**Kick-off: humanoid reception robot**

Hotels, malls and exhibition halls want a machine that greets guests, answers at a touchscreen, prints a slip, carries small items and leads the way. We will build a wheeled humanoid reception robot, 165 cm tall, with a head, two arms with five-fingered hands, and a delivery box. Volume is 60 a year, to order.

It must wave, point, shake hands and turn its face to the guest.

**Targets**
- Pass an 800 mm clear doorway with its arms down; at most 700 mm front to back; at most 75 kg.
- Lead guests at 0.7 m/s, on indoor floors and ramps up to 1 in 12, finding its own way.
- Stop by itself before a downward stair.
- Work 8 hours on a charge.
- Hold 0.5 kg in each hand at arm's length; carry 3 kg in the box.
- Take a 50 N push at shoulder height without damage or toppling.
- Have an emergency stop. A raised arm must not drop when power goes.
- Moving joints must not trap a guest's finger.
- One technician can change the battery with the robot standing on its wheels.

**It must fit**
- A 23.8 inch open-frame touch monitor, upright, VESA 100 x 100 with M4 threads, 4.2 kg.
- Receipt paper 58 mm wide.
- Our charging dock: two contacts, 50 and 72 mm above the floor, and an infrared beacon.

**Environment:** dry and indoors, among the public, children included.

**Making it:** we have a general prototype and assembly shop with machine tools, welding, printers and a paint booth. Regular suppliers cover castings, mouldings, sheet work, gears, springs, rubber, extrusions, thermoforming, circuit boards and finishing.

**Design reasoning**

## What the brief asks in newtons

I plan on 60 kg, plus 3 kg in the box and 0.5 kg in each hand: 64 kg, or 628 N. A 1 in 12 ramp asks 628 / 12 = 52 N, and rolling some 13 N more.

The arm held out level is the hardest case above the waist. I allow 2 kg beyond the lift axis, centred 240 mm out: 4.7 Nm. The payload at 478 mm adds 2.3 Nm. Together that is 7 Nm.

## The main choices

| Question | Chosen | Rejected, and why |
|---|---|---|
| Drive | Two hub motors amidships on sprung arms, four casters | Rigid wheels: at the foot of the ramp the casters bridge the dip, and the wheels hang 223 × 198 / 421 × 0.083 = 8.7 mm clear |
| Lidar | In an open gap, 188 to 228 mm high, between base and legs | In the base's front: blind behind. In the head: passes over luggage |
| Shoulder swing | Servo beside a geared hollow shaft | Servo on the axis: no way through for the arm's cable, and 7.5 Nm where the gears give 11 |
| Finger motors | In the forearm, pulling tendons | In the palm: 95 g of servos would sit 200 mm further out, and take 0.2 Nm of the 0.5 that the lift has to spare |
| Large covers | Vacuum formed halves | Injection moulds for ten large covers would serve 60 sets a year |

## Keeping the wheels on the floor

Each spring presses with 120 N on a tail 216 mm from the pivot; the wheel is at 150 mm. That gives 173 N, and the weight of motor and arm brings it to about 197 N. The two wheels carry 63% of the loaded weight. They travel 11.8 mm each way, enough for the 8.7 mm dip.

The pivot is 55 mm high and 150 mm ahead of the axle, so braking takes little load off the wheel.

## A body that stands over a gap

Four 14.3 mm steel posts carry everything above the lidar. The square column behind it is only a cable duct and ends 0.5 mm above the deck. Column and posts hide about 60° of the lidar's view.

Two 31.75 mm square steel tubes form the spine. A 50 N push at the shoulder gives 50 × 1.055 = 53 Nm at their feet; over 2 × 2,220 mm³ that is 12 MPa. The monitor hangs on a steel bracket welded to the spine, so the chest cover carries none of it.

## Torque, joint by joint

| Joint | Needs, Nm | Continuous | Peak |
|---|---|---|---|
| Wheel, on the ramp | 2.3 | 5 | 12 |
| Swing, 38:58 teeth | 7 | 11 | 17.6 |
| Lift, direct | 7 | 7.5 | 12 |
| Arm twist, 17:45 | 3.1 (estimate) | 3.6 | 5.3 |
| Elbow, direct | 3.1 (estimate) | 4.5 | 6 |
| Wrist, 17:27, load 60 mm off axis | 0.3 | 0.53 | 1.07 |
| Head tilt | 0.5 (estimate) | 1.4 | 2.1 |

Head pan has 2.2 Nm and lifts nothing. Geared joints run in two bearings of their own, so the arm's weight never loads their servos' bearings; those of swing and pan take only the pinion's tooth force. Lift and elbow servos sit in yokes: one link plate is dowelled to the horn, the other runs on a bearing at the servo's back.

A finger's tendon winds on a 5 mm radius: 0.14 Nm gives 28 N. Springs in the knuckles open the hand.

## Pieces and how they are made

| Pieces | Material | Process, and what it asks |
|---|---|---|
| Base, leg, torso, screen and box covers | ABS, 3 mm | Vacuum formed; body halves drafted 2.5° from their partings |
| Head shells, arm covers, collars | Resin; cap in PETG | Printed, painted; shells 2.5 mm thick |
| Cleats that hold covers | PETG | Printed flat, so load runs along the layers |
| Phalanges, palms | ABS | Printed solid, layers along the finger |
| Chassis, spine, rungs | Steel S235 | Laser cut, bent or sawn, welded, painted |
| Deck, arm link plates | 6061 | Laser cut, then tapped or reamed |
| Trays, head frame | 5052 | Laser cut, some bent |
| Beam, cheeks, blocks, yokes | 6061 | Milled; bores set gear centres |
| Hollow shafts | C45 | Turned, keyseated |
| Gears, pinions | 16MnCr5 | Hobbed, case hardened |
| Pulleys, spring guides | Acetal | Turned |

Motors, servos, bearings, battery, computers, sensors, monitor and printer are bought.

## Power and cables through turning joints

The battery holds 25.9 V × 25 Ah = 648 Wh. At an estimated mean of 70 W it lasts 9.3 h.

Cables climb inside the column and then up the spine. One 4 mm lead, with 24 V and data, runs from servo to servo down each arm. It passes the hollow shafts of shoulder swing and arm twist along their axes, where turning only twists it. Its plug is 10 mm across the corners and passes the 18 and 11 mm bores.

The stop button drops the contactor that feeds the wheels and servos; the computers stay live. The servo rail is then shorted through 1 ohm, and the motors brake the arms.

## Seeing the stairs

Six sensors look down outside the wheels. Two beams from under the leg covers meet the floor 310 mm ahead of the casters. From 0.7 m/s I estimate a stop in 190 mm, and in 280 mm down the ramp. If any sensor loses the floor, a hard-wired guard brakes the wheels.

## Building it and getting back in

The chassis is welded first, then fitted with bumper, casters, wheels and boards. Deck, battery and base cover follow, then spine, shoulders, leg covers, torso, arms and head. Fingers and hands are built on the bench.

For service, the shin covers come off by two screws each. The base cover, unplugged and freed of its six screws, then slides up and hangs from the spine by two hooks, which aren't in the model yet. With two chocks removed, the battery pulls out backward over the bumper.

## Against the brief

The model that follows still lacks the changes asked for here. Brakes, stop buttons, finger guards, the base cover's hooks and the tests below hold up its release, and so does the question on grip, which the buyer hasn't answered yet.

| Target | Verdict |
|---|---|
| 165 cm tall | Met: 1,650 mm |
| Wave, point, shake hands, turn its face | Met in range: the moves use 90° of the swing's 120°, 45° of the lift's 80° and 45° of the head's 60°; the squeeze on a guest's hand is to be tested |
| 800 mm doorway, 700 mm depth | Met: 700 wide over the hands, 630 deep |
| 75 kg | About 60 kg estimated; to be weighed |
| 0.7 m/s, 1 in 12 | Met by calculation: 2.3 of 5 Nm, at 0.7 / 0.07 = 10 rad/s, where the motor's 100 W and 5 Nm allow 20; finding its own way is to be tested |
| Stops before stairs | To be tested with wheel brakes: down the ramp only 310 − 280 = 30 mm are left, and shorted motors creep on |
| 8 hours | To be tested: 9.3 h when new, at the estimated 70 W, which leaves out the coils that keep the brakes open; a mean above 81 W, or a battery aged below 86% of its capacity, gives less than 8 h |
| 0.5 kg a hand | Arm: to be tested, as the lift's 6% spare rests on the 2 kg I allowed, without brakes and glove. Hand: to be tested with a hooked or wrapped load; missed for a fingertip pinch, about 1 N a finger. Question to the buyer: are loads to hook or wrap enough? If not, the fingers need stronger servos |
| 3 kg in the box | To be tested: the payload's 30 N alone puts 0.7 Nm on the clamped joint of each of four 95 mm standoffs, and the box's own weight and overhang come on top |
| 50 N push | To be tested: the spine sees only 12 MPa at its feet, but covers, shoulder joints and toppling are unproven. Toppling is to be worked out first, on the ramp too, from the weighed centre of mass |
| Emergency stop | Partly met: it cuts wheels and servos, but shorted motors do not hold the robot on a ramp, and the only button faces down under the back of the hips. Each wheel needs a spring-applied brake with a hand release, for at least (64 × 0.7² / (2 × 0.28) + 52) × 0.07 / 2 = 3.8 Nm, to stop in 280 mm down the ramp and then hold; how hard it may grip without toppling the robot is to be worked out. Stop buttons must stand in plain view, front and back |
| Arm must not drop | It sinks at about 30°/s with its payload, slower than it is driven; to be tested. Swing, lift, twist and elbow need servos with spring-applied brakes that hold the loads above, yet slip when a caught guest pushes the arm away; their weight and the glove's must fit the lift's spare 0.5 Nm |
| No finger traps | **Missed** at elbow, shoulder, neck and knuckles near the ends of their ranges; only the servos' current limits guard there. Elbow, shoulder and neck must stop while a gap that admits a finger is still 25 mm wide, or have it covered; the knuckles need a soft glove. What reach and grip this costs, and whether the knuckles' springs still open a gloved hand, is to be tested |
| Battery change on its wheels | Met, once the cover's two hooks are added: the 4.6 kg pack, 250 mm wide, passes 261 mm between the rear pillars, and a 6 mm lift takes it over the bumper's 3 mm lip |
| Monitor, paper, dock | Met: upright window 298 × 527 mm, VESA 100 × 100 with M4; 62 mm slot for 58 mm paper; contacts at 50 and 72 mm, with the beacon's receiver between them |

No joint has a holding brake yet. Some other weak spots stay open. The sprung wheels unload the casters, so the robot will rock under a push before it is near toppling; how far it leans belongs in the toppling sum. The wrist's hexagon drive leaves the hand about 1.5° of play either way; if a handshake shows it, the pinion's socket must fit closer. At a stair's edge the wheel motors stay shorted, and someone must pull the robot back against them; the brakes' hand release is still to be drawn. Covers overlap against dust, but they do not keep water out.

design.py (build123d, millimetres) builds the pieces and their assembly, and ends with product, the parts list, where each made piece names the folder of its shop programs. Its other words: bodies: what moves as one, the first standing still; joins: how the copies of a body hold; joints: a tree, each at 0 in the pose drawn; stops: copies that meet at the end of a range; couples: gears, screws, belts and cables; rolls: how it runs on the floor; springs: their two ends; cables: drawn only; order: each copy with the way it comes from, and how far; show: about six seconds of the product at work; along: threaded on before the wire is fixed; carries: the load of its use; yearly: how many are made in a year; spec: the ratings, loads, sizes and flows of such a product; drives: what moves each axis; tools: tool points with their payload. Part 1 of 6:

FILE: design.py
"""Wheeled humanoid reception robot, 165 cm: 22 driven axes above the waist, and two hub motors."""

import math
from bisect import bisect
from collections import namedtuple
from contextlib import contextmanager
from functools import cache
from itertools import accumulate

from build123d import *


# ================================================================ sizes

WALL = 3  # vacuum-formed covers
DRAFT = math.tan(math.radians(2.5))  # either side of their partings
SKIN = 2.5  # printed covers
BOND = 0.15  # glue line
SEAM = 0.4  # each half of a cover stops this far short of the parting
SHEET, THIN, PLATE, THICK, SLAB = 3.04, 1.9, 4.76, 6.35, 9.53  # stock gauges
CLEAR = {2: 2.4, 2.5: 2.9, 3: 3.4, 4: 4.5, 5: 5.5, 6: 6.6, 8: 9, 2.2: 2.6, 2.9: 3.3}  # clearance holes
PITCH = {2: 0.4, 2.5: 0.45, 3: 0.5, 4: 0.7, 5: 0.8, 6: 1, 8: 1.25, 10: 1.5, 12: 1.75}
PILOT = {2.2: 1.9, 2.9: 2.5}  # pilot holes for tapping screws

# A row is one outline of a sculpted body: height, half width, front, back, fullness of the front and back (2 is an
# ellipse), depth of the groove in front and behind, slope along y, rise at the sides, taper to the back, middle in x,
# and fall to the front and the back.
Row = namedtuple("Row", "z half front back n_front n_back dent_front dent_back lean arch taper x fall", defaults=(0,) * 7)

# ---- base
BASE_TOP, BASE_RIM, BASE_Y = 188, 38.5, -20
BASE_ROWS = [Row(25, 319, -334, 276, 3.6, 3.2, 34), Row(75, 311, -324, 268, 3.6, 3.2, 38), Row(118, 296, -303, 253, 3.5, 3.1, 44),
             Row(157, 273, -272, 231, 3.4, 3, 48), Row(180, 251, -246, 211, 3.3, 3, 44), Row(BASE_TOP, 228, -222, 190, 3.2, 3, 38)]
TOE_GAP = 60  # width of the valley between the toes
SKIRT_STEP = 3
SKIRT_LINE = [(-300, 50), (-150, 56), (0, 75), (150, 97), (290, 100)]  # y, height of the step
SKIRT_WAVE = (38, 135)  # rise over the charging port, and its half width
BUMPER_ROW, BUMPER_Z, BUMPER_W = Row(0, 335, -346, 290, 3.6, 3.2, 34), (28, 38), 13
BUMPER_LIPS = (31, 20)  # the rubber's foot under the chassis plate and its lip over it reach this far in from its face
CARRIER, CARRIER_T, CARRIER_END = (8, 33), 2.66, 50  # the strip under the bumper: its edges, from the rubber's face, and its ends in x
CARRIER_SCREW, CARRIER_STATIONS, SLEEVE_D = 24, (3, 7, 10.5, 14, 18, 21.5, 25, 29), 6  # how far in its screws stand, and where, in 64ths of the way round
TOE_AT, TOE_TURN, TOE_LIGHT = (192, -245, 102), 29, (223, 82, 13, 5)  # width, height, rim at the ends, rim above and below
TOE_LAMP, TOE_LAMP_WAY, TOE_POCKET = (100.3, -300.5, 102.9), (-0.1, -0.85, 0.5), (6.5, 0.3)  # the pocket's diameter, and its room over the lamp
PORT_W, PORT_TOP, PORT_FACE, PORT_FRAME = 72, 84, 289, (128, 112)
CONTACT, CONTACT_Z = (26, 8), (50, 72)
DOCK_EYE_Z, DOCK_EYE_L, PORT_POCKET = sum(CONTACT_Z) / 2, 8, (13, 15, 26)  # the receiver between the contacts; width, height and place of the pockets beside them
FLOOR_Z = 30  # underside of the chassis plate
FLOOR = FLOOR_Z + PLATE
COVER_LIFT, DECK_SIZE = 10, (430, 300)
COVER_MOUTH = [(70, -151), (106, -172), (150, -172), (173, -141), (173, 135)]  # half of it, under the hem; it passes the leg plate and the stair sensors
LID_SIZE, LID_LAP, LID_T = (410, 306), 9, 2
DECK = BASE_TOP - WALL - LID_T - COVER_LIFT
DECK_Z = DECK - THICK
WHEEL_D, WHEEL_W, WHEEL_X = 140, 38, 231
AXLE_Z = WHEEL_D / 2
SWING_X, SWING_T, SWING_LEAD, SWING_TAIL, SWING_DEG = 198, 12.7, 150, 66, 4.5
SWING_Y, PIVOT_Z = BASE_Y - SWING_LEAD, 55  # low and far ahead, so that braking takes little load off the wheel
CLEVIS_W, CLEVIS_L, PIVOT_D, BUSH_D = 44, 40, 10, 16
SPRING_D, SPRING_WIRE, SPRING_COILS, SPRING_FREE, SPRING_Z = 20, 2.2, 17, 121, (71, 144)
SEAT_T, SEAT_D, SEAT_L, GUIDE_L = 2, 15.2, 8, 38  # the seat under the spring and the guide over it: flange, spigot and lengths
ROD_D, ROD_L, THIN_NUT = 10, 75, (16, 5)
CASTER_D, CASTER_TRAIL, CASTER_TOP, CASTER_WELL = 50, 18, 68, 96
CASTERS = [(s * (170 + CASTER_TRAIL), BASE_Y + y) for s in (1, -1) for y in (-223, 198)]  # fore and aft
CASTER_HOLES = [(x, y) for x in (-22, 22) for y in (-22, 22)]
BRIDGE_W, BRIDGE_L = 104, 64
BATTERY, BATTERY_Y, BATTERY_PLUGS, BATTERY_PLAY = (250, 170, 100), 20, (-70, -30, 70), 1.5  # plugs: discharge, charge, data
HOOP_W, HOOP_FOOT, FOAM, FOAM_SQUEEZE = 60, 20, (30, 25, 10), 3
CHOCK_X, CHOCK_W, CHOCK_H, CHOCK_L, CHOCK_HOLES = 106, 36, 40, 42, [(-9, 33), (9, 33)]  # two before the battery and two behind it
GUARD_R, GUARD_T, GUARD_Z, GUARD_X, GUARD_FEET = 78, 2, 80, (211.5, 257), [(263, -71), (263, 71)]  # over each tyre
PILLARS, PILLAR_D = [(s * x, BASE_Y + y) for x, y in ((118, -130), (140, 120)) for s in (-1, 1)], 19.05  # the battery passes between the rear two
POSTS, POST_D = [(x, BASE_Y + y) for x in (-151, 151) for y in (-100, 100)], 14.287
COLUMN, COLUMN_Y, TUBE_WALL = 50.8, 20, 2
LIDAR_Y, LIDAR_D, LIDAR_TOP = -75, 50, 225
LIDAR_HOLES = [(x, y) for x in (-22, 22) for y in (-22, 22)]
COVER_SCREWS = [(x, BASE_Y + y) for x in (-188, 188) for y in (-100, 0, 100)]
DROP_SENSORS = [(s * x, y) for x, y in ((256, -254), (256, 178), (145, 240)) for s in (-1, 1)]  # outside every wheel, for turning and for docking at 0.1 m/s
# Two more look ahead from under the hem. Their beams, 2 degrees wide, pass 6 degrees over the base cover and meet the floor 310 before the casters and 85 outside them.
# From 0.7 m/s it stops in 190, and in 280 down a ramp of 1 in 12.
STAIR_AT, STAIR_OUT, STAIR_DOWN, STAIR_SENSOR, STAIR_SCREWS, STAIR_T = (122, -150), 22, 30, (14, 10), [(0, 24), (0, 38)], 5
DRIVER_AT, CONTACTOR_AT, FUSE_AT, DIODE_AT = (0, -121), (-186, 100), (-236, 100), (-266, 100)  # nothing stands behind the battery
POWER_AT, CHASSIS_AT = (0, -215), (215, 100)
POWER_BOARD, CHASSIS_BOARD, CONTROL_BOARD, BOARD_T, BOARD_LIFT = (150, 80), (120, 74), (110, 60), 1.6, 8

# ---- legs
HEM, KNEE, KNEE_ARCH, KNEE_HALF, SHIN_Y, LEG_GAP = 228, 578, 18, 160, -8, 32
SHIN_ROWS = [Row(z, a, SHIN_Y - b, SHIN_Y + b, 3.1, 3.1, 33, 33, 0, arch) for z, a, b, arch in (
    (212, 248, 190, 0), (HEM, 242, 185, 0), (256, 232, 176, 0), (280, 227, 172, 0), (360, 217.5, 166, -4), (455, 208.5, 160, -12), (490, 205, 157, -16), (558, 198, 152, -22))]
THIGH_ROWS = [Row(z, a, -b - 4, b, 3.1, 3.1, dent, 30) for z, a, b, dent in (
    (545, 174, 110, 42), (600, 181, 113, 41), (650, 185, 114, 37), (700, 186, 114, 32), (760, 183, 112, 26), (810, 177, 106, 22), (868, 160, 96, 18))]
KNEE_LAP = 592
SHIN_PANEL, SHIN_PANEL_T = [(72, 286), (62, 464)], 3.5  # half outline, either side of the shins' parting
LAP_W, LAP_T, LAP_Z = 24, 2.5, {"shin": (300, 480), "thigh": (600, 750), "hip": (850, 968), "torso": (1006, 1140)}  # behind the side seams
STRIP_Z, STRIP_H, STRIP_T, STRIP_GAP = 277, 12, 5, 38
SPEAKER_X, SPEAKER_Z, SPEAKER_SEAT, SPEAKER_PITCH = 111, 482, -136, 76
GRILLE, GRILLE_HOLE = ((8, 8), (14, 13), (20, 18), (26, 23), (32, 28)), 2.5  # radius and holes of each ring
POD_AT, POD_SIZE, KNEE_EYE, KNEE_EYE_DOWN = (0, -130, 514), (32, 34, 34), (0, -151, 496), 20
SONAR_X, SONAR_Z, SONAR_FACE, SONAR = 95, 632, -110.5, (50, 26)
APRON_FACE, APRON = -143, [(-64, 662), (64, 662), (130, 785), (112, 835), (-112, 835), (-130, 785)]
APRON_CREASE, APRON_FACET = ((102, 722), (90, 772)), 25  # beyond this line its upper corners lean back by so many degrees
PRINTER_W, PRINTER_Z, PRINTER_H, PRINTER_L = 102, 677, 106, 72
# Half outlines of the hips, from the front to the crease at the back: underside, edge, belt line.
HIP_UNDER = [(0, -60, 745), (70, -70, 748), (125, -62, 760), (157, -40, 772), (168, SHIN_Y, 776), (154, 40, 773), (118, 62, 754), (72, 66, 742)]
HIP_EDGE = [(0, -134, 768), (84, -133, 768), (153, -109, 790), (189, -62, 819), (203, SHIN_Y, 831), (190, 66, 826), (146, 130, 794), (72, 163, 768)]
HIP_BELT = [(0, -152, 890), (78, -148, 892), (138, -117, 903), (167, -64, 918), (176, SHIN_Y, 925), (165, 60, 921), (126, 111, 906), (72, 133, 892)]
HIP_WAIST = [(0, -163, 976), (72, -160, 976), (128, -130, 976), (150, -68, 976), (156, SHIN_Y, 976), (147, 54, 976), (118, 95, 976), (72, 109, 976)]
HIP_HOLE, HIP_HOLE_D = (141, 848), 5  # in each front flank
WAIST, WAIST_LAP, BELT_STEP = 990, 1000, (2.5, 2.5)
SWITCH_Y, POWER_X = 134, -49
RESET_AT, RESET_WAY, RESET_SIZE = (-80, SWITCH_Y, 763), (-0.31, 0.26, -0.92), (8, 18)

# ---- frame
LEG_PLATE_Z, LEG_PLATE = 234, (340, 256)
SPINE_Z = LEG_PLATE_Z + THICK
SPINE, SPINE_X, CAP_Y = 31.75, 78, 36
RIVET_D, RIVET_L, RIVET_HEAD, RIVET_PLAIN = 6, 10, (9, 1), 4  # M4 rivet nuts in the spine's back; their thread begins this far under the head's face
STUD_L, JIG_PIN, JIG_SPAN = 25, 5, 96  # the upper tray's studs; the pins that hold the screen's bracket on the tubes while it is welded
SPINE_BACK = SPINE / 2 + RIVET_HEAD[1]
CLEAT_T, CLEAT_W, CLEAT_PLAY = 8, 200, 1.5  # a cover can be set so far either way
KNEE_CLEAT, THIGH_CLEAT, HIP_CLEAT = 533, PRINTER_Z - CLEAT_T, 945  # their undersides
KNEE_RUNG, THIGH_RUNG, HIP_RUNG = KNEE_CLEAT + CLEAT_T + 1, THIGH_CLEAT + CLEAT_T, HIP_CLEAT - PLATE
RUNG_HOLES, PEG_D, PEG_L = (30, 50), 8, 9  # either side of the shins' middle
LUG_X, LUG_SEAT, LUG_TOE, LUG_H, LUG_TILT, HEM_GRIP, HEM_RECESS = 60, 14, 5, 10, 24, 5, 8  # the hem's screws slant down, toward the lidar gap
SHIN_DROP = KNEE_LAP - KNEE + KNEE_ARCH + 2  # frees a shin's lip from the thigh
# Lanes up the spine: x, and the cable's diameter.
LANE_Y, COMB_T = -38, 6
LANES = {"right sonar": (-49, 3), "button": (-42, 4), "stop": (-35, 4), "screen": (-28, 4.5), "host": (-8, 4.5), "12 V": (0, 4), "24 V": (12, 6.5),
         "printer data": (30, 3), "printer": (36, 3), "left sonar": (49, 3)}
LOW_TRAY_Z, LOW_TRAY_H, TOP_TRAY_Z, TRAY_W = 385, 230, (1035, 1300), 196
STANDOFF_Z = (1050, 1170, 1270)

# ---- torso
BACK, TORSO_SPLIT, TORSO_TOP, HOOD_Z, POD_X = 118, 5, 1414, 1323, 197
TRUNK_ROWS = [Row(972, 161, -180, 125, 3.8, 3.6), Row(1160, 161, -140, 125, 3.8, 3.4), Row(1260, 165, -117, 127, 3.8, 3.3), Row(1345, 166, -99, 130, 4, 3.3)]
HOOD_ROWS = [Row(HOOD_Z - 5.5, 183, -160, 130, 7, 3.3, fall=-DRAFT), Row(1352, 182, -151, 130, 6.5, 3.3), Row(1379, 178, -133, 129, 5.3, 3.3), Row(1394, 166, -116, 124, 4.3, 3.1, fall=0.02),
             Row(1404, 138, -99, 108, 3.3, 2.8, fall=0.035), Row(1409.5, 98, -82, 86, 2.5, 2.4, fall=0.025), Row(TORSO_TOP, 72, -71, 71, 2, 2), Row(1428, 56, -56, 56, 2, 2)]
POD_RINGS = [(90, 1150, 1391, 100), (166, 1150, 1393, 103), (210, 1209, 1360, 76)]  # x, bottom, top, half depth
SCOOP_X, SCOOP_DEG, SCOOP = 152, 22, [(38, 1022), (150, 1022), (150, 1132), (66, 1132), (38, 1090)]
PAD_OUTLINE, PAD_T, PAD_RECESS = [(94, -112), (156, -108), (156, -22), (86, -22)], 5, (8, 1.5)  # width of the frame round its panel, and the panel's depth
FACE_EYE, FACE_BOSS = (0, -150, 1377), (46, 30)
FACE_BOSS_L = 34.5  # its top ends on the hood 1 thick, not in a feather edge
COLLAR_TOP, COLLAR_D, COLLAR_POSTS, COLLAR_GAP = 1427, 114, [(-37, -14), (37, -14)], 1
CHEST_SCREWS = [(-42, -39), (42, -39)]  # the chest hangs on the beam that carries the collars
SCREEN_TOP, SCREEN_TILT = (0, -132, 1314), 12  # middle of the display's upper edge
DISPLAY, SCREEN_W, SCREEN_UP, SCREEN_DOWN, SCREEN_T = (298, 527), 350, 8, 552, 34
VESA, VESA_DOWN, SCREEN_PAD = 100, 222, 1  # VESA 100 x 100, M4
HANGER, KEYHOLE, KEYHOLE_SLIDE, CHEST_HOLE = (8.5, 2.4, 5.5, 2, 5), 12, 9, 24  # DIN 923 M4: head and its height, shoulder and its length, thread
BEZEL_SCREWS, BEZEL_POST = [(s * 163, z) for s in (-1, 1) for z in (-40, -262, -490)], (6, 24)  # the upper and lower pairs
BOX_OUTLINE = [(0, 959), (82, 965), (144, 983), (148, 1372), (65, 1392)]  # of its back
BOX_BACK, BOX_RIB = 206, 6
TUB_DRAFT = 3  # on the walls of the box and the screen
BOX_PANEL = [(47, 978), (47, 1062), (86, 1098), (86, 1345)]
HINGE_Z, HINGE_D, HINGE_X, DOOR_OPEN = 1149, 20, (95, 120), 180
HINGE_Y = BOX_BACK + BOX_RIB + 0.5  # just outside the raised panel, so that the door folds flat on the box
DOOR_OUTLINE = [(120, HINGE_Z + 11), (120, 1256), (133, 1280), (133, 1358), (66, 1374)]
SEAM_W, SEAM_DEPTH = 2, 0.8  # the lines that run on from the door's gap
CATCH_Z = 1320

# ---- head
NECK_D, TILT_Z, NECK_HOLE = 98, 1480, (52, -64, 70)
HEAD_ROWS = [Row(1462, 30, -45, 35, 2.4, 2.4, lean=0.22), Row(1465, 62, -78, 75, 2.8, 3, lean=0.22), Row(1474, 91, -100, 104, 3.3, 4, lean=0.22, taper=0.02),
             Row(1484, 104, -109, 118, 3.6, 4.6, lean=0.2, taper=0.03), Row(1502, 109, -114, 127, 3.8, 5, lean=0.12, taper=0.04), Row(1540, 111, -111, 140, 4, 5, lean=0.03, taper=0.05),
             Row(1580, 113, -105, 150, 4.2, 5, lean=-0.02, arch=-2, taper=0.07), Row(1593, 111, -102, 149, 4.2, 5, lean=-0.04, arch=-8, taper=0.07),
             Row(1598, 101, -94, 141, 4, 4.6, lean=-0.05, arch=-8, taper=0.07), Row(1600, 60, -55, 100, 3, 3, lean=-0.05)]
CAP_ROWS = [Row(1550, 92, -96, 150, 4, 3, taper=0.02), Row(1590, 93, -96, 150, 4, 3, lean=-0.13, arch=-5, taper=0.02), Row(1619, 94, -94, 150, 4, 3, lean=-0.24, arch=-11, taper=0.03),
            Row(1627, 87, -87, 143, 3.8, 3, lean=-0.25, arch=-11, taper=0.03), Row(1631, 50, -55, 105, 3, 3, lean=-0.25)]
CAP_END, HEAD_SPLIT, CROWN_Z, VISOR_Y, VISOR_Z, NOSE = 104, -52, 1576, -64, 1485, 9
EYE_X, EYE_Z, EYE_D, IRIS_D, EYE_LCD, EYE_LCD_Y = 45, 1541, 62, 46, (165, 100, 4), -87
EYE_SEAT, EYE_WINDOW_T = -101, 2
MICS, MIC_Z = (-52.5, -17.5, 17.5, 52.5), 1500
CAP_EYE, CAP_LAMPS, CAP_LAMP_Y, CAP_MICS = (0, -95, 1626), ((38, 1623), (68, 1619)), (-95, -87), ((-41, 1625), (55, 1631))
EAR, EAR_X = [(-50, 1507), (48, 1515), (62, 1557), (-36, 1557), (-48, 1544)], 122
BAND_Z, BAND_H = 1546, 20
HEAD_FRAME = 56  # tilt axis to the head plate
HEAD_PLATE_Z = TILT_Z + HEAD_FRAME
SKULL_SCREWS, VISOR_SCREWS = [(x, y) for x in (-68, 68) for y in (15, 80)], [(-91, -40), (91, -40)]
HEAD_BOARD_AT, USB_HUB, USB_HUB_Z = (0, 66), (50, 24), 1566
CROWN_SCREWS, CAP_SCREWS = [(-45, 118), (45, 118)], [(-62, -25), (62, -25)]

# ---- arms
SHOULDER = (264, 5, 1295)
SPLAY, ELBOW_BEND = 6, 15
UPPER_ARM, FOREARM = 188, 200
DISC_Z, DISC_D, DISC_X, GLOW_D, DISC_POSTS = 1284, 126, 211, 160, [(-50, 6), (50, 6)]
HUB_NECK, HUB_R, HUB_HALF, DOME_R, BALL_R = 80, 40.5, 23, 44, 42
ARM_PROFILE = [(DOME_R, 0), (43, -76), (45.5, -180)]
ARM_BACK_SCREWS = [(32, -44), (-31, -62)]
ARM_FRONT_SCREWS, ARM_FRONT_SEAT = [(x, z) for x in (-14, 14) for z in (-14, 14)], -32
BAND_HALF = 18  # of the elbow ball's middle part
FOREARM_ROWS = [Row(-210, 26, -30, 30, 2.3, 2.3), Row(-195, 27, -31, 31, 2.3, 2.3), Row(-172, 31, -34, 34, 2.5, 2.5), Row(-135, 37, -38, 38, 2.4, 2.4),
                Row(-90, 40, -40, 40, 2.2, 2.2), Row(-40, 40, -40, 40, 2, 2), Row(-12, 41, -41, 41, 2, 2)]
FOREARM_SCREWS, FOREARM_JOIN = (-62, -96), [(-30, -72), (30, -48), (-25, -185), (25, -185)]
FOREARM_HATCH = [(-13, -36), (-13, -70), (-60, -70), (-60, -36)]  # a seam behind the inner side
CAP_HOLES = [(-10, -23), (10, -23)]
HAND_ROWS = [Row(z, (x1 - x0) / 2, -b, b, n, n, x=(x0 + x1) / 2) for z, x0, x1, b, n in (
    (-145, 1, 26, 43, 4), (-105, -3, 34, 44, 3.6), (-75, -7, 38, 43, 3), (-45, -18, 37, 38, 2.6), (-20, -27, 32, 33, 2.3), (8, -26, 26, 30, 2.3))]
CUFF_LINE, CUFF_BAND = (-22, 0.36, 0.14), 5  # height on the axis, and its fall along x and y
HAND_BACK_LINE = [(4, 0), (6, -26), (14, -48), (19, -76), (21, -108), (21, -134)]
HAND_KEY = [(-25, -47), (25, -54), (25, -60), (13, -60), (4, -86), (-5, -86), (-13, -56), (-25, -53)]
HAND_SCREWS = [(-20, -94), (20, -94)]
KNUCKLE, FINGER_Y, FINGER_CURL = (10.5, -118), (-31.5, -10.5, 10.5, 31.5), 5
FINGER_R, TIP_R, FINGER_LINKS, LITTLE_TIP, TONGUE = 9, 8.5, (31, 30, 43), 33, 10
THUMB_HEEL, THUMB_ROOT, THUMB_WAY, THUMB_R, THUMB_LINKS = (0, -14, -42), (-29, -47, -73), (-20, -24, -76), (12, 10), (40, 42)
PIN_D, PIN_SEAT, PIN_RUN, ROOF, KNUCKLE_DEG = 2, 2.1, 2.3, 0.6, 80  # a fork's roof lies this far inside the knuckle's radius
TENDON_D, TENDON_ARM, TENDON_HOLE, TENDON_END, TENDON_BEND = 0.6, 5, 2, 23, 3  # each mouth flares with the last radius
RETURN_D, RETURN_WIRE, RETURN_TURNS, RETURN_LEG, RETURN_FREE = 6.2, 0.7, 7, 16, 35  # a torsion spring in each knuckle; free, it stands so many degrees past straight
RETURN_W = (RETURN_TURNS + 1) * RETURN_WIRE
RETURN_BACK, RETURN_ROOM = PIN_D / 2 + RETURN_WIRE + 0.02, RETURN_W + 0.4  # its coil bears on the pin, and its legs on walls this far behind the pin
PALM_WINDOW = (11, 25, -41)  # under the back of the hand, for threading the tendons: floor in x, half width, top
KNUCKLE_PIN = 80  # its knurled end is pressed into the palm's last lug
PALM_NECK, PALM_NECK_D, PALM_SCREW = 21.5, 32, (9, 15)  # its two screws: depth under the flange, and radius of their seats
FINGER_SERVOS = [(-12.6, -61, 0), (0, -61, 0), (12.6, -61, 0), (-12.6, -94, 6), (12.6, -94, 6)]  # x, z, set back
MICRO, MICRO_TABS, MICRO_Y, PULLEY_D = (12, 23, 24), 27.6, -12, 12.2

# ---- drives
# Bus servo: width, nose and tail from the axis, height, horn, its screws' circle and thread, side holes (M3), hexagon, and the sockets in its back.
Servo = namedtuple("Servo", "w nose tail h horn circle horn_m sides af sockets")
ROUND = Servo(55, 27.5, 27.5, 42, 30, 22, 3, (), 0, (22,))
MEDIUM = Servo(28, 11, 35, 34, 20, 14, 2.5, (11, 31), 6, (12, 25))
SMALL = Servo(20, 10, 24, 26, 16, 0, 0, (9, 19), 5, (-4,))
HORN, HORN_DOWEL = 3, (3, 8)  # the horn stands this far off the case
DOWEL_SLOT = 4  # length of the slot that takes a horn's second dowel
BOSS_D, BOSS_L, BOSS_CIRCLE = 41, 10, 48  # a round servo is located by its front boss, and held by four M3 round it
SOCKET = (8, 6, 6)  # a bus plug lies sunk in its socket; it is 10 across its corners, and passes every bore but the wrist's
Bearing = namedtuple("Bearing", "d D b inner flange lip")
B6806, B6805, B6803, B6802 = Bearing(30, 42, 7, 33.8, 45, 1.5), Bearing(25, 37, 7, 28.8, 40, 1.5), Bearing(17, 26, 5, 19.8, 28, 1.1), Bearing(15, 24, 5, 17.8, 26, 1.1)
B6800, B148, B624 = Bearing(10, 19, 5, 12.4, 21, 1), Bearing(8, 14, 4, 9.8, 15.6, 0.8), Bearing(4, 13, 5, 6.6, 15, 1)
# Hollow shaft drive; z runs from the gear end of the housing to the flange's face, "out".
Drive = namedtuple("Drive", "bearing length out flange_d flange_t bore holes hole_d module teeth pinion face gap key groove servo")
SWING = Drive(B6806, 44, 54, 52, 6, 18, (19, 6.5), 4, 1.25, 58, 38, 8, 11, 4, (28.6, 1.5), ROUND)
PAN = Drive(B6805, 44, 77, 44, 6, 16, (6, 17), 3, 1.25, 58, 38, 8, 11, 4, (23.9, 1.2), ROUND)
TWIST = Drive(B6803, 12, 19.5, 43, 5, 11, (11, 6.5), 3, 0.8, 45, 17, 8, 3, 3, (16.2, 1), MEDIUM)
WRIST = Drive(B6802, 12, 19.5, 40.5, 5, 9, (), 3, 1, 27, 17, 8, 3, 3, (14.3, 1), SMALL)
SEAT_PLAY = 0.02  # outer rings are set in their H7 bores with retaining compound
JOURNAL_PRESS, RELIEF = 0.002, 0.16  # j5 in the inner rings, and thinner between them; shoulder and circlip locate them
SPIGOT, BACKLASH = 3, 0.1
NOSE_OF = {SWING: (21, 3), TWIST: (14, 3), WRIST: (18, 16)}  # diameter and length of the spigot that locates the next link on the flange
REACH = {SWING: 63, PAN: 51, TWIST: 51}  # flange to the axis of the next servo
PINION_BEARING, SERVO_FACE = {TWIST: B6800, WRIST: B148}, {TWIST: 27.5, WRIST: 21.5}  # a flat servo stands this far over the block in which its pinion runs
SPINDLE = (2, 10)  # its hexagon begins this far from its face, and is this long
PINION_AF = {TWIST: MEDIUM.af, WRIST: SMALL.af + 0.08}  # the socket for it; the wrist's is in the middle of ISO 4762's band
# A pin in an arc slot stops each geared joint just past its range, so that its servo never makes a whole turn.
RANGE, OVERRUN = {SWING: (-40, 120), PAN: (-60, 60), TWIST: (-60, 60), WRIST: (-90, 120)}, 4
Stop = namedtuple("Stop", "r d length")
STOP = {SWING: Stop(28, 6, 20), PAN: Stop(28, 6, 20), TWIST: Stop(17.5, 4, 10), WRIST: Stop(16.5, 4, 10)}
STOP_PLAY, STOP_GROOVE = 0.4, 3
YOKE_T, YOKE_H, YOKE_NOSE, YOKE_NOSE_W = 6, 31, (28, 33), 12  # plate and foot; the nose that carries a cover lies between these radii
CHEEK_X = SHOULDER[0] - REACH[SWING] - SWING.out + SPIGOT  # outer face
BEAM_TOP = TILT_Z - REACH[PAN] - PAN.out + SPIGOT
BEAM_Z = BEAM_TOP - SLAB
SPINE_TOP = BEAM_Z - THICK
CHEEK_SCREWS, BEAM_W = (-44, 0, 44), 106
TWIST_Z, WRIST_Z = -UPPER_ARM + REACH[TWIST] + TWIST.out, -FOREARM + PALM_NECK + WRIST.out  # upper faces of the bearing blocks
BLOCK_SIDE, BLOCK_HOLES, LINK_W, ARM_WINDOW = 20, (-6, 6), 36, (14, 28, 14, (0, -46))
ARM_HALF, TILT_HALF = ROUND.h / 2 + HORN, MEDIUM.h / 2 + HORN  # a link's plates stand this far from its middle
ARM_FACE = ARM_HALF + SHEET
BED_SCREWS, GUARD_SCREWS = [(9, -46.3), (9, -77.5)], [(-21.2, -75.1), (21.2, -75.1)]
HAND_HUB, HAND_HUB_Z = (18, 20, 9), -90


# ================================================================ modelling helpers

CUT, KEEP = Mode.SUBTRACT, Mode.INTERSECT
X, Y, Z = Vector(1, 0, 0), Vector(0, 1, 0), Vector(0, 0, 1)
FAR = 2000


def box(x=(-FAR, FAR), y=(-FAR, FAR), z=(-FAR, FAR)):
    """A block between limits; a side that is left off is endless."""
    (x0, x1), (y0, y1), (z0, z1) = sorted(x), sorted(y), sorted(z)
    return Solid.make_box(x1 - x0, y1 - y0, z1 - z0, Plane((x0, y0, z0)))


def both(half):
    return (-half, half)


def rod(d, start, way, length):
    return Solid.make_cylinder(d / 2, length, Plane(Vector(start), z_dir=Vector(way)))


def rods(d, points, z0, z1):
    return [rod(d, (x, y, z0), Z, z1 - z0) for x, y in points]


def corners(x, y, about=(0, 0)):
    return [(about[0] + i * x, about[1] + j * y) for i in (-1, 1) for j in (-1, 1)]


def circle_of(d, count=4, first=45):
    return [(d / 2 * math.cos(a := math.radians(first + 360 * k / count)), d / 2 * math.sin(a)) for k in range(count)]


def symmetric(half):
    """A whole outline from its right half, which runs upward."""
    return half + [(-x, y) for x, y in reversed(half) if x]


def outline(points, radius=0, grow=0):
    """A polygon with rounded corners, grown all round."""
    if sum(a[0] * b[1] - b[0] * a[1] for a, b in zip(points, points[1:] + points[:1])) < 0:
        points = points[::-1]
    spots = [Vector(*p) for p in points]
    ways = [(b - a).normalized().cross(Z) for a, b in zip(spots, spots[1:] + spots[:1])]
    with BuildSketch() as sketch:
        Polygon(*[tuple(p + (m + n) * grow / (1 + m.dot(n)))[:2] for p, m, n in zip(spots, ways[-1:] + ways, ways)], align=None)
        if radius:
            fillet(sketch.vertices(), radius)
    return sketch.face()


def oblong(w, h, radius=0, at=(0, 0)):
    with BuildSketch() as sketch, Locations(at):
        if radius >= min(w, h) / 2:
            SlotOverall(max(w, h), min(w, h), rotation=90 * (h > w))
        else:
            RectangleRounded(w, h, radius) if radius else Rectangle(w, h)
    return sketch.face()


def arc_slot(radius, width, middle, sweep):
    """About the origin; the centres of its ends lie "sweep" degrees apart."""
    with BuildSketch() as sketch:
        SlotArc(Edge.make_three_point_arc(*(circle_of(2 * radius, 1, middle + k * sweep / 2)[0] for k in (-1, 0, 1))), width)
    return sketch.face()


def prism(face, axis, start, end):
    """An outline drawn in (y, z), (x, z) or (x, y), run along the axis "x", "y" or "z"."""
    plane, way = {"x": (Plane.YZ.offset(start), X), "y": (Plane.XZ.offset(-start), Y), "z": (Plane.XY.offset(start), Z)}[axis]
    return Solid.extrude(plane * face, way * (end - start))


def revolved(profile):
    """A round body about z from (diameter, z) corners."""
    return Solid.revolve(Face(Wire.make_polygon([(d / 2, 0, z) for d, z in profile])), 360, Axis.Z)


def ball(r, at=(0, 0, 0), pole=Z):
    return Solid.make_sphere(r, Plane(Vector(at), z_dir=pole))


def at(point, z_dir=Z, x_dir=None):
    return Location(Plane(Vector(point), x_dir=x_dir, z_dir=Vector(z_dir)))


def mirrored(part):
    with BuildPart() as other:
        add(part)
        mirror(about=Plane.YZ, mode=Mode.REPLACE)
    return other.part


# ---- sculpted bodies: rings of points, lofted


def ring(row, count, gap=LEG_GAP, parting=None):
    """Points at even steps round a row, anticlockwise from the middle of the back. With a parting, it is widest there, and drafted."""
    middle, draft, half = (row.front + row.back) / 2 if parting is None else parting, DRAFT * (parting is not None), []
    for k in range(361):
        c, s = math.cos(math.radians(k / 2)), math.sin(math.radians(k / 2))
        n, dent, depth = (row.n_back, row.dent_back, row.back - middle) if c > 0 else (row.n_front, row.dent_front, middle - row.front)
        r = (abs(c) ** n + abs(s) ** n) ** (-1 / n)
        x = r * s * (row.half * (1 - row.taper * r * c) - draft * depth * r * abs(c))
        y = middle + r * c * (depth - dent * math.exp((gap / 2.5 - math.hypot(x, gap / 2.5)) / gap))
        half.append((x, y))
    run = [0, *accumulate(math.dist(a, b) for a, b in zip(half, half[1:]))]
    half = [along(run, half, run[-1] * k / (count // 2)) for k in range(count // 2 + 1)]
    whole = [(-x, y) for x, y in half] + half[-2:0:-1]
    return [Vector(row.x + x, y, row.z + row.lean * y + row.arch * (x / row.half) ** 2 - row.fall * abs(y - middle)) for x, y in whole]


def along(keys, values, key):
    """Straight interpolation in a table."""
    k = min(max(bisect(keys, key), 1), len(keys) - 1)
    t = (key - keys[k - 1]) / (keys[k] - keys[k - 1])
    return tuple(a + (b - a) * t for a, b in zip(values[k - 1], values[k]))


def faired(rows, count):
    """Rows at even steps, on curves that pass through the given ones and never overshoot them."""
    steps = [math.hypot(b.z - a.z, max(abs(v - u) for u, v in zip(a[1:4], b[1:4]))) for a, b in zip(rows, rows[1:])]
    rates = [[(v - u) / h for u, v in zip(a, b)] for a, b, h in zip(rows, rows[1:], steps)]
    slopes = [rates[0], *([2 * p * q / (p + q) if p * q > 0 else 0 for p, q in zip(a, b)] for a, b in zip(rates, rates[1:])), rates[-1]]
    starts, out = [0, *accumulate(steps)], []
    for i in range(count):
        k = min(bisect(starts, s := starts[-1] * i / (count - 1)) - 1, len(steps) - 1)
        t, h = (s - starts[k]) / steps[k], steps[k]
        out.append(Row(*((1 + 2 * t) * (1 - t) ** 2 * a + t * (1 - t) ** 2 * h * p + t * t * (3 - 2 * t) * b + t * t * (t - 1) * h * q
                         for a, b, p, q in zip(rows[k], rows[k + 1], slopes[k], slopes[k + 1]))))
    return out


def at_height(rings, j, z):
    """Where the j-th line up a stack of rings passes a height."""
    return Vector(*along([r[j].Z for r in rings], [tuple(r[j]) for r in rings], z))


def spread(points, by, rise=0):
    """A ring moved outward, and up."""
    return [p + (points[(j + 1) % len(points)] - points[j - 1]).cross(Z).normalized() * by + Z * rise for j, p in enumerate(points)]


def eased(before, corner, after, by):
    """Three rings that round off a corner ring, so far to either side of it."""
    a, b = ([p + (q - p).normalized() * by for p, q in zip(corner, other)] for other in (before, after))
    return [a, [(p + q) / 4 + c / 2 for p, q, c in zip(a, b, corner)], b]


def sunk(rings, depth, creases=()):
    """The rings of the surface that lies so far inside this one; its flat ends sink too."""
    count, last, out = len(rings[0]), len(rings) - 1, []
    ends = [sum((a.cross(b) for a, b in zip(r, r[1:] + r[:1])), Vector()).normalized() * way for r, way in ((rings[0], -1), (rings[-1], 1))]
    for i, points in enumerate(rings):
        out.append([])
        for j, p in enumerate(points):
            round_way = (points[(j + 1) % count] - p).normalized() + (p - points[j - 1]).normalized()
            m = round_way.cross(p - rings[i - 1][j]).normalized() if i else ends[0]
            n = round_way.cross(rings[i + 1][j] - p).normalized() if i < last else ends[1]
            out[-1].append(p - ((m + n) / (1 + m.dot(n)) if i in (0, last, *creases) else (m + n).normalized()) * depth)
    return out


def sculpt(rings, depth=0, creases=(), flat_back=False):
    """A solid through the rings, smooth from crease to crease, sunk by depth. flat_back closes each ring with a straight."""
    rings = sunk(rings, depth, creases) if depth else rings
    if flat_back:
        wires = [Wire([Edge.make_spline(r[1:-1], parameters=list(range(len(r) - 2))), Edge.make_line(r[-2], r[1])]) for r in rings]
    else:
        wires = [Wire([Edge.make_spline(r, periodic=True, parameters=list(range(len(r) + 1)))]) for r in rings]
    if not creases:
        return Solid.make_loft(wires)
    stops = [0, *creases, len(rings) - 1]
    sides = [f for a, b in zip(stops, stops[1:]) for f in Shell.make_loft(wires[a:b + 1], ruled=b == a + 1).faces()]
    return Solid(Shell([Face(wires[0]), *sides, Face(wires[-1])])).fix()


def mound(points, radius, y_foot, y_top, draft, edge, depth=0):
    """A drafted boss along y with a rounded edge, from the outline of its top, sunk by depth."""
    lean, way = math.radians(draft), math.copysign(1, y_top - y_foot)
    top, foot = (-depth / math.cos(lean) + math.tan(lean) * drop for drop in (depth, abs(y_top - y_foot)))
    with BuildPart() as boss:
        loft([Plane.XZ.offset(-y) * outline(points, radius + grow, grow) for y, grow in ((y_foot, foot), (y_top - way * depth, top))], ruled=True)
        if edge:
            fillet(boss.faces().sort_by(Axis.Y)[-1 if way > 0 else 0].edges(), edge - depth)
    return boss.solid()


# ================================================================ the skin: each body at a depth under its outer face

SCREEN = Pos(SCREEN_TOP) * Rot(-SCREEN_TILT, 0, 0)  # y runs into the screen, z up it


@cache
def base_rings():
    plain = [ring(r, 96, TOE_GAP) for r in faired(BASE_ROWS, 40)]
    rise, reach = SKIRT_WAVE
    steps = [along([y for y, _ in SKIRT_LINE], SKIRT_LINE, p.Y)[1] + (p.Y > 0) * rise * math.cos(min(abs(p.X) / reach, 1) * math.pi / 2) ** 2 for p in plain[10]]
    level = lambda height: [at_height(plain, j, height(z)) for j, z in enumerate(steps)]
    skirt = [spread(level(lambda z: BASE_ROWS[0].z + (z - 3 - BASE_ROWS[0].z) * k / 4), SKIRT_STEP) for k in range(5)]
    dome = [level(lambda z: z + 2 + (BASE_TOP - z - 2) * (1 - (1 - k / 11) ** 1.5)) for k in range(12)]
    return skirt + dome


@cache
def base_body(depth=0):
    return sculpt(base_rings(), depth, creases=(4, 5))


@cache
def thigh_rings():
    return [ring(r, 96, parting=SHIN_Y) for r in faired(THIGH_ROWS, 16)]


def knee_line(x):
    return KNEE - KNEE_ARCH * min(abs(x) / KNEE_HALF, 1) ** 2


@cache
def shin_body(depth=0):
    """Both shins, with the shoulder at the knee and a lip that goes up inside the thighs."""
    legs, thigh = [ring(r, 96, parting=SHIN_Y) for r in faired(SHIN_ROWS, 22)], thigh_rings()
    knee = spread([at_height(thigh, j, knee_line(p.X) - 1.5) for j, p in enumerate(thigh[1])], -WALL - 1.5)
    lip = [Vector(p.X, p.Y, KNEE_LAP + 15) for p in spread(knee, -1)]
    return sculpt([*legs, spread(legs[-1], -5, 7), knee, lip], depth, creases=(21, 22, 23))


def hip_ring(half):
    """From the crease at the back, round the front, to the other crease; the two outer points lie on the flat of the back."""
    spots = [Vector(p) for p in half]
    front = Edge.make_spline(spots[:5], tangents=[X, (DRAFT, 1, 0)])
    back = Edge.make_spline(spots[4:], tangents=[(-DRAFT, 1, 0), spots[-1] - spots[-2] - X * 20])
    side = [front @ (k / 22) for k in range(22)] + [back @ (k / 18) for k in range(19)]
    points = [Vector(-p.X, p.Y, p.Z) for p in side[:0:-1]] + side
    return [points[0] + X * 10, *points, points[-1] - X * 10]


@cache
def hip_body(depth=0):
    under, edge, belt, waist = map(hip_ring, (HIP_UNDER, HIP_EDGE, HIP_BELT, HIP_WAIST))
    core = [Vector(p.X * 0.3, p.Y * 0.3, 735) for p in under]
    shelf, step = spread(waist, -5, 6), spread(belt, -BELT_STEP[0], BELT_STEP[1])
    rings = [core, under, *eased(under, edge, belt, 13), belt, step, *eased(step, waist, shelf, 4), shelf, spread(waist, -8, 40)]
    return sculpt(rings, depth, creases=(1, 2, 4, 5, 6, 7, 9, 10), flat_back=True)


@cache
def thigh_body(depth=0):
    """Thighs, hips and the apron round the printer."""
    low, high = (Vector(x, APRON_FACE, z) for x, z in APRON_CREASE)
    facet = Plane(low, z_dir=(-Y).rotate(Axis((0, 0, 0), high - low), APRON_FACET)).location * box(z=(-depth, FAR))
    with BuildPart() as apron:
        add(mound(APRON, 22, -50, APRON_FACE, 10, 6, depth))
        add([facet, facet.mirror(Plane.YZ)], mode=CUT)
    with BuildPart() as body:
        add(sculpt(thigh_rings(), depth))
        add(hip_body(depth))
        add(apron.part)
    return body.solid()


@cache
def hood_body(depth=0):
    top = [ring(r, 72, parting=TORSO_SPLIT) for r in faired(HOOD_ROWS, 24)]
    core = [Vector(p.X / 2, p.Y / 2, HOOD_Z - 5) for p in top[0]]
    return sculpt([core, *eased(core, *top[:2], 8.5), *top[2:]], depth, creases=(1, 3))


@cache
def torso_body(depth=0):
    """Trunk, hood and shoulder pods; flat where the screen and the box lie on it, and scooped under the arms."""
    pod = [[Vector(x, SHOULDER[1] + b * math.cos(a), (z0 + z1) / 2 + (z1 - z0) / 2 * math.sin(a)) for a in (math.radians(10 * k + 45) for k in range(36))] for x, z0, z1, b in POD_RINGS]
    pod = sculpt([pod[0], *eased(*pod, 10), pod[2]], depth, creases=(1, 3))
    floor, grow = SCOOP_X - depth, depth * math.tan(math.radians(SCOOP_DEG / 2))
    scoop = Solid.make_loft([(Plane.YZ.offset(floor + h) * outline(SCOOP, 14 + g, g)).outer_wire() for h, g in ((0, grow), (16, grow + 16 / math.tan(math.radians(SCOOP_DEG))))], ruled=True)
    scoop = scoop.rotate(Axis((SCOOP_X, SCOOP[0][0], 0), Z), 3)
    with BuildPart() as body:
        add(sculpt([ring(r, 72, parting=TORSO_SPLIT) for r in faired(TRUNK_ROWS, 12)], depth))
        add(SCREEN * box(y=(-200, SCREEN_T + SCREEN_PAD + depth)), mode=CUT)
        add([scoop, scoop.mirror(Plane.YZ)], mode=CUT)
        add(hood_body(depth))
        add([pod, pod.mirror(Plane.YZ)])
        add(box(y=(BACK - depth, FAR)), mode=CUT)
    return body.solid()


@cache
def box_body(depth=0):
    with BuildPart() as body:
        add(mound(symmetric(BOX_OUTLINE), 16, BACK - 12, BOX_BACK, TUB_DRAFT, 10, depth))
        add(mound(symmetric(BOX_PANEL), 8, BOX_BACK - 6, BOX_BACK + BOX_RIB, 45, 0, depth))
        z, flare = DOOR_OUTLINE[2][1], math.tan(math.radians(TUB_DRAFT))
        x = along([z for _, z in BOX_OUTLINE], BOX_OUTLINE, z)[0] + WALL - SEAM_DEPTH
        add([rod(2 * (WALL + depth), (s * x, BOX_BACK, z), (s * flare, -1, 0), 120) for s in (1, -1)], mode=CUT)  # a crease along each side
    return body.solid()


@cache
def screen_body(depth=0):
    """In the screen's own frame."""
    flare = SCREEN_T * math.tan(math.radians(TUB_DRAFT))
    w, top, bottom = SCREEN_W / 2 - flare, SCREEN_UP - flare, flare - SCREEN_DOWN
    return mound([(-w, bottom), (w, bottom), (w, top), (-w, top)], 13 - flare, -10, SCREEN_T, TUB_DRAFT, 7, depth)


@cache
def head_body(depth=0):
    return sculpt([ring(r, 64) for r in faired(HEAD_ROWS, 34)], depth)


@cache
def cap_body(depth=0):
    return sculpt([ring(r, 56) for r in faired(CAP_ROWS, 22)], depth)


@cache
def arm_body(depth=0):
    """The upper arm hangs from the lift axis."""
    with BuildPart() as body:
        with BuildSketch(Plane.XZ):
            with BuildLine():
                CenterArc((0, 0), DOME_R - depth, 0, 90)
                end = ARM_PROFILE[-1][1] - depth
                Polyline(*((r - depth, z) for r, z in ARM_PROFILE[:-1]), (ARM_PROFILE[-1][0] - depth, end), (0, end), (0, DOME_R - depth))
            make_face()
        revolve(axis=Axis.Z)
    return body.solid().rotate(Axis.Z, 45)


@cache
def forearm_body(depth=0):
    return sculpt([ring(r, 32) for r in faired(FOREARM_ROWS, 14)], depth)


@cache
def hand_body(depth=0):
    return sculpt([ring(r, 40) for r in faired(HAND_ROWS, 14)], depth)


# ================================================================ formed covers

# What is left of each formed body after trimming.
TRIM = {
    "base": dict(z=(BASE_RIM, FAR)),
    "shin front": dict(y=(-FAR, SHIN_Y - SEAM), z=(HEM, KNEE_LAP)), "shin back": dict(y=(SHIN_Y + SEAM, FAR), z=(HEM, KNEE_LAP)),
    "thigh front": dict(y=(-FAR, SHIN_Y - SEAM), z=(KNEE - KNEE_ARCH, WAIST_LAP)), "thigh back": dict(y=(SHIN_Y + SEAM, FAR), z=(KNEE - KNEE_ARCH, WAIST_LAP)),
    "torso front": dict(x=both(POD_X), y=(-FAR, TORSO_SPLIT - SEAM), z=(WAIST, TORSO_TOP)),
    "torso back": dict(x=both(POD_X), y=(TORSO_SPLIT + SEAM, FAR), z=(WAIST, TORSO_TOP)),
    "screen": dict(y=(BOND, FAR)), "box": dict(y=(BACK + WALL + BOND, FAR)),
}
STANDOFFS = [(x, z) for z in STANDOFF_Z for x in (-SPINE_X, SPINE_X)]
VESA_HOLES = corners(VESA / 2, VESA / 2, (0, -VESA_DOWN))
SWITCH_SLOPE = math.atan2(HIP_EDGE[-1][2] - HIP_UNDER[-1][2], HIP_EDGE[-1][1] - HIP_UNDER[-1][1])
SWITCH_WAY = Vector(0, math.sin(SWITCH_SLOPE), -math.cos(SWITCH_SLOPE))
SWITCH_AT = Vector(0, SWITCH_Y, HIP_UNDER[-1][2] + (SWITCH_Y - HIP_UNDER[-1][1]) * math.tan(SWITCH_SLOPE))
KNEE_EYE_WAY = Vector(0, -math.cos(math.radians(KNEE_EYE_DOWN)), -math.sin(math.radians(KNEE_EYE_DOWN)))
BOX_LEAD = (0, CATCH_Z)  # where the catch's cable enters the box


@cache
def hollow(body):
    return body() - body(WALL)


def formed(body, trim):
    return hollow(body) & box(**TRIM[trim])


def face_point(body, x, z, side):
    """The point and the normal of a body's front (-1) or back (1)."""
    return max(body.find_intersection_points(Axis((x, 0, z), Y)), key=lambda hit: side * hit[0].Y)

def square_hole(body, d, x, z, side):
    point, normal = face_point(body, x, z, side)
    return rod(d, point + normal * 4, -normal, 12)


def y_rods(d, points, y0, y1):
    return [rod(d, (x, y0, z), Y, y1 - y0) for x, z in points]


def x_rods(d, points, x0, x1):
    return [rod(d, (x0, y, z), X, x1 - x0) for y, z in points]


def cover_mouth(grow=0):
    return outline(symmetric(COVER_MOUTH), 17 + grow, grow)


def toe_lamp(s):
    return at(*(Vector(s * x, y, z) for x, y, z in (TOE_LAMP, TOE_LAMP_WAY)))


def make_base_cover():
    with BuildPart() as cover:
        add(formed(base_body, "base"))
        add([prism(cover_mouth(), "z", BASE_TOP - 9, FAR)] + rods(CLEAR[4], COVER_SCREWS, BASE_TOP - 9, FAR), mode=CUT)
        add([toe_lamp(s) * rod(5.1, (0, 0, 4), -Z, 12) for s in (1, -1)] + y_rods(5, [(0, z) for z in (*CONTACT_Z, DOCK_EYE_Z)], 250, FAR), mode=CUT)
    return cover.part


def make_base_lid():
    """It closes the cover's mouth from below, and stays on the deck when the cover is lifted."""
    holes = [(CLEAR[4], COVER_SCREWS), (POST_D + 2, POSTS), (LIDAR_D + 4, [(0, LIDAR_Y)])]
    return plate([oblong(*LID_SIZE, 50, (0, SHIN_Y)), cover_mouth(LID_LAP)], LID_T, holes, [oblong(COLUMN + 4, COLUMN + 4, 4, (0, COLUMN_Y))])


def make_shin_front():
    with BuildPart() as cover:
        add(formed(shin_body, "shin front"))
        for s in (1, -1):
            point, normal = face_point(shin_body(), s * SPEAKER_X, SPEAKER_Z, -1)
            grille = Plane(point, x_dir=normal.cross(Z), z_dir=normal)
            add([rod(GRILLE_HOLE, grille.from_local_coords((*p, 5)), -normal, 18) for r, count in GRILLE for p in circle_of(2 * r, count, 90)], mode=CUT)
        add([rod(17, KNEE_EYE, -KNEE_EYE_WAY, 40), square_hole(shin_body(), 5, 90, STRIP_Z, -1)], mode=CUT)
    return cover.part


def make_shin_back():
    with BuildPart() as cover:
        add(formed(shin_body, "shin back"))
        add([square_hole(shin_body(), 5, x, STRIP_Z, 1) for x in (-90, 90)], mode=CUT)
    return cover.part


def knee_cut():
    """The arch of the thighs' lower edge."""
    x = KNEE_HALF
    with BuildSketch() as sketch:
        with BuildLine():
            ThreePointArc((-x, knee_line(x) - 0.5), (0, KNEE), (x, knee_line(x) - 0.5))
            Polyline((x, knee_line(x) - 0.5), (x, KNEE - 50), (-x, KNEE - 50), (-x, knee_line(x) - 0.5))
        make_face()
    return sketch.face()


def thigh_windows():
    return [oblong(PRINTER_W + 1, PRINTER_H + 1, 4, (0, PRINTER_Z + PRINTER_H / 2))] + [oblong(*SONAR, SONAR[1], (s * SONAR_X, SONAR_Z)) for s in (1, -1)]


def make_thigh_front():
    with BuildPart() as cover:
        add(formed(thigh_body, "thigh front"))
        add([prism(w, "y", -FAR, 1) for w in (knee_cut(), *thigh_windows())], mode=CUT)
        add([square_hole(thigh_body(), HIP_HOLE_D, x, HIP_HOLE[1], -1) for x in both(HIP_HOLE[0])], mode=CUT)
    return cover.part


def make_thigh_back():
    with BuildPart() as cover:
        add(formed(thigh_body, "thigh back"))
        add(prism(knee_cut(), "y", SHIN_Y, FAR), mode=CUT)
        add([rod(d, SWITCH_AT + X * x + SWITCH_WAY * 2, -SWITCH_WAY, 8) for d, x in ((22.5, 0), (19.5, POWER_X))], mode=CUT)  # 22 and 19 mm panel switches
        add(at(RESET_AT, RESET_WAY) * rod(RESET_SIZE[0] + 0.1, (0, 0, 3), -Z, 10), mode=CUT)
    return cover.part


def make_torso_front():
    with BuildPart() as cover:
        add(formed(torso_body, "torso front"))
        add([SCREEN * hole for hole in y_rods(CHEST_HOLE, [(x + KEYHOLE_SLIDE / 2, z) for x, z in VESA_HOLES], 25, 45) + y_rods(20, [(0, -VESA_DOWN)], 25, 45)], mode=CUT)
        add(rod(17, FACE_EYE, Y, 45), mode=CUT)
    return cover.part


def make_torso_back():
    with BuildPart() as cover:
        add(formed(torso_body, "torso back"))
        add(y_rods(CLEAR[4], STANDOFFS, BACK - 9, FAR) + y_rods(6, [BOX_LEAD], BACK - 9, FAR), mode=CUT)
    return cover.part


def make_screen_back():
    with BuildPart() as cover:
        add(formed(screen_body, "screen"))
        add(y_rods(10, VESA_HOLES, 25, 45) + y_rods(20, [(0, -VESA_DOWN)], 25, 45) + y_rods(CLEAR[2.2], BEZEL_SCREWS, 25, 45), mode=CUT)
    return cover.part


def make_screen_bezel():
    with BuildPart() as bezel:
        with BuildSketch():
            add(oblong(SCREEN_W, SCREEN_UP + SCREEN_DOWN, 13, (0, (SCREEN_UP - SCREEN_DOWN) / 2)))
            add(oblong(*DISPLAY, 2, (0, -DISPLAY[1] / 2)), mode=CUT)
        extrude(amount=WALL)
    return bezel.part


BEZEL_POST_L = SCREEN_T - WALL - BOND


def make_bezel_post():
    """Bonded behind the bezel."""
    with BuildPart() as post:
        extrude(oblong(*BEZEL_POST, 2), BEZEL_POST_L)
        add(rod(PILOT[2.2], (0, 0, BEZEL_POST_L), -Z, 9), mode=CUT)
    return post.part


def door_opening():
    x, _ = DOOR_OUTLINE[0]
    return outline(symmetric([(x, HINGE_Z - HINGE_D / 2 + 0.5), *DOOR_OUTLINE[1:]]), 4, 1.5)


def door_outline():
    return outline(symmetric(DOOR_OUTLINE), 3.5)


def box_seams():
    (x, _), _, (wide, z), *_ = DOOR_OUTLINE
    edge, foot = BOX_OUTLINE[2][0], BOX_OUTLINE[1][1]
    lines = [((x, foot), (x, HINGE_Z)), ((x, HINGE_Z), (edge, HINGE_Z)), ((wide, z), (edge, z))]
    return [oblong(u1 - u0 + SEAM_W, v1 - v0 + SEAM_W, SEAM_W, (s * (u0 + u1) / 2, (v0 + v1) / 2)) for s in (1, -1) for (u0, v0), (u1, v1) in lines]


def make_box_tub():
    with BuildPart() as tub:
        add(formed(box_body, "box"))
        add([prism(door_opening(), "y", BOX_BACK - 15, FAR)] + [prism(seam, "y", BOX_BACK - SEAM_DEPTH, FAR) for seam in box_seams()], mode=CUT)
    return tub.part


def make_box_door():
    with BuildPart() as door:
        add(formed(box_body, "box"))
        add(prism(door_outline(), "y", BOX_BACK - 15, FAR), mode=KEEP)
    return door.part


def make_box_wall():
    flare = (BOX_BACK - BACK - WALL) * math.tan(math.radians(TUB_DRAFT))
    with BuildPart() as wall:
        with BuildSketch():
            add(outline(symmetric(BOX_OUTLINE), 16 + flare, flare))
            for d, points in ((8.5, STANDOFFS[:2]), (CLEAR[4], STANDOFFS[2:]), (6, [BOX_LEAD])):
                with Locations(points):
                    Circle(d / 2, mode=CUT)
        extrude(amount=WALL)
    return wall.part


# ================================================================ printed fittings of the body


def layer(body, region, thickness, under=BOND):
    """What lies on a body's face within a region."""
    with BuildPart() as patch:
        add(region)
        add(body(-under - thickness), mode=KEEP)
        add(body(-under), mode=CUT)
    return patch.part


def cleat(body, z, side, width=CLEAT_W, pegs=False):
    """Bonded inside a formed cover, in a fixture that has the rungs' holes and holds the cover by its trimmed edge.
    It is screwed to a rung through slots, or pegged in it."""
    x, y = RUNG_HOLES[0], SHIN_Y + side * RUNG_HOLES[1]
    with BuildPart() as part:
        add(prism(outline([(-x - 9, y - side * 9), (x + 9, y - side * 9), (width / 2, y + side * 14), (width / 2, side * 230), (-width / 2, side * 230), (-width / 2, y + side * 14)], 4), "z", z, z + CLEAT_T))
        add(body(WALL + BOND), mode=KEEP)
        if pegs:
            add([Pos(s * x, y, z + CLEAT_T) * revolved([(0, 0), (PEG_D, 0), (PEG_D, PEG_L - 3), (PEG_D - 3, PEG_L), (0, PEG_L)]) for s in (-1, 1)])
        else:
            add([prism(oblong(CLEAR[4], CLEAR[4] + 2 * CLEAT_PLAY, CLEAR[4], (s * x, y)), "z", z, z + CLEAT_T) for s in (-1, 1)], mode=CUT)
    return part.part


# A lug is drawn from the leg plate's upper edge: x outward, y up, z through its thickness.
LUG_WAY = Vector(math.cos(math.radians(LUG_TILT)), -math.sin(math.radians(LUG_TILT)))
LUG_THREAD = (4, (LUG_TOE + THICK * math.tan(math.radians(LUG_TILT)), 0, SWING_T / 2), -LUG_WAY, 9)


def lug_face(height):
    return (LUG_THREAD[1][0] + height * math.tan(math.radians(LUG_TILT)), height)


def lug_frames(side):
    return [at((x - side * SWING_T / 2, SHIN_Y + side * LEG_PLATE[1] / 2, SPINE_Z), X * side, Y * side) for x in both(LUG_X)]


def hem_cleat(side):
    """Bonded inside a shin's hem."""
    low, high, frames, mouth = -9, 6, lug_frames(side), Vector(LUG_THREAD[1])
    recess = at(mouth, LUG_WAY, Z) * prism(oblong(HEM_RECESS, 3 * HEM_RECESS, HEM_RECESS, (0, HEM_RECESS)), "z", HEM_GRIP, 50)
    with BuildPart() as part:
        add(frames[0] * prism(outline([lug_face(low), (90, low), (90, high), lug_face(high)]), "z", -400, 400))
        add(box(x=both(CLEAT_W / 2)), mode=KEEP)
        add(shin_body(WALL + BOND), mode=KEEP)
        add([frame * cutter for frame in frames for cutter in (rod(CLEAR[4], mouth, LUG_WAY, 45), recess)], mode=CUT)
    return part.part


def make_front_hem_cleat():
    return hem_cleat(-1)


def make_back_hem_cleat():
    return hem_cleat(1)


def make_front_knee_cleat():
    return cleat(shin_body, KNEE_CLEAT, -1, pegs=True)


def make_back_knee_cleat():
    return cleat(shin_body, KNEE_CLEAT, 1, pegs=True)


@cache
def seam_lap(body, parting, heights):
    """Bonded behind the edge of a back half."""
    with BuildPart() as lap:
        add(box((110, FAR), (parting - LAP_W / 2, parting + LAP_W / 2), heights))
        add(Pos(-BOND, 0) * body(WALL), mode=KEEP)
        add(Pos(-BOND - LAP_T, 0) * body(WALL), mode=CUT)
    return lap.part


def make_left_thigh_lap():
    return seam_lap(thigh_body, SHIN_Y, LAP_Z["thigh"])


def make_right_thigh_lap():
    return mirrored(make_left_thigh_lap())


def make_left_hip_lap():
    return seam_lap(thigh_body, SHIN_Y, LAP_Z["hip"])


def make_right_hip_lap():
    return mirrored(make_left_hip_lap())


def make_left_torso_lap():
    return seam_lap(torso_body, TORSO_SPLIT, LAP_Z["torso"])


def make_right_torso_lap():
    return mirrored(make_left_torso_lap())


def make_shin_lap():
    return seam_lap(shin_body, SHIN_Y, LAP_Z["shin"])


@cache
def make_left_shin_panel():
    """The front half of the raised panel on the left; turned about, it is the back half on the right."""
    return layer(shin_body, Pos(0, SHIN_Y) * (prism(outline(symmetric(SHIN_PANEL), 18), "x", 150, 300) & box(y=(-FAR, -SEAM))), SHIN_PANEL_T)


def make_right_shin_panel():
    return mirrored(make_left_shin_panel())


PRINTER_SCREWS = [(-30, -81), (30, -81)]


def make_printer_cleat():
    with BuildPart() as part:
        add(cleat(thigh_body, THIGH_CLEAT, -1, 96))
        add(rods(CLEAR[4], PRINTER_SCREWS, 0, FAR), mode=CUT)
    return part.part


def make_thigh_cleat():
    return cleat(thigh_body, THIGH_CLEAT, 1)


def make_front_hip_cleat():
    return cleat(thigh_body, HIP_CLEAT, -1)


def make_back_hip_cleat():
    return cleat(thigh_body, HIP_CLEAT, 1)
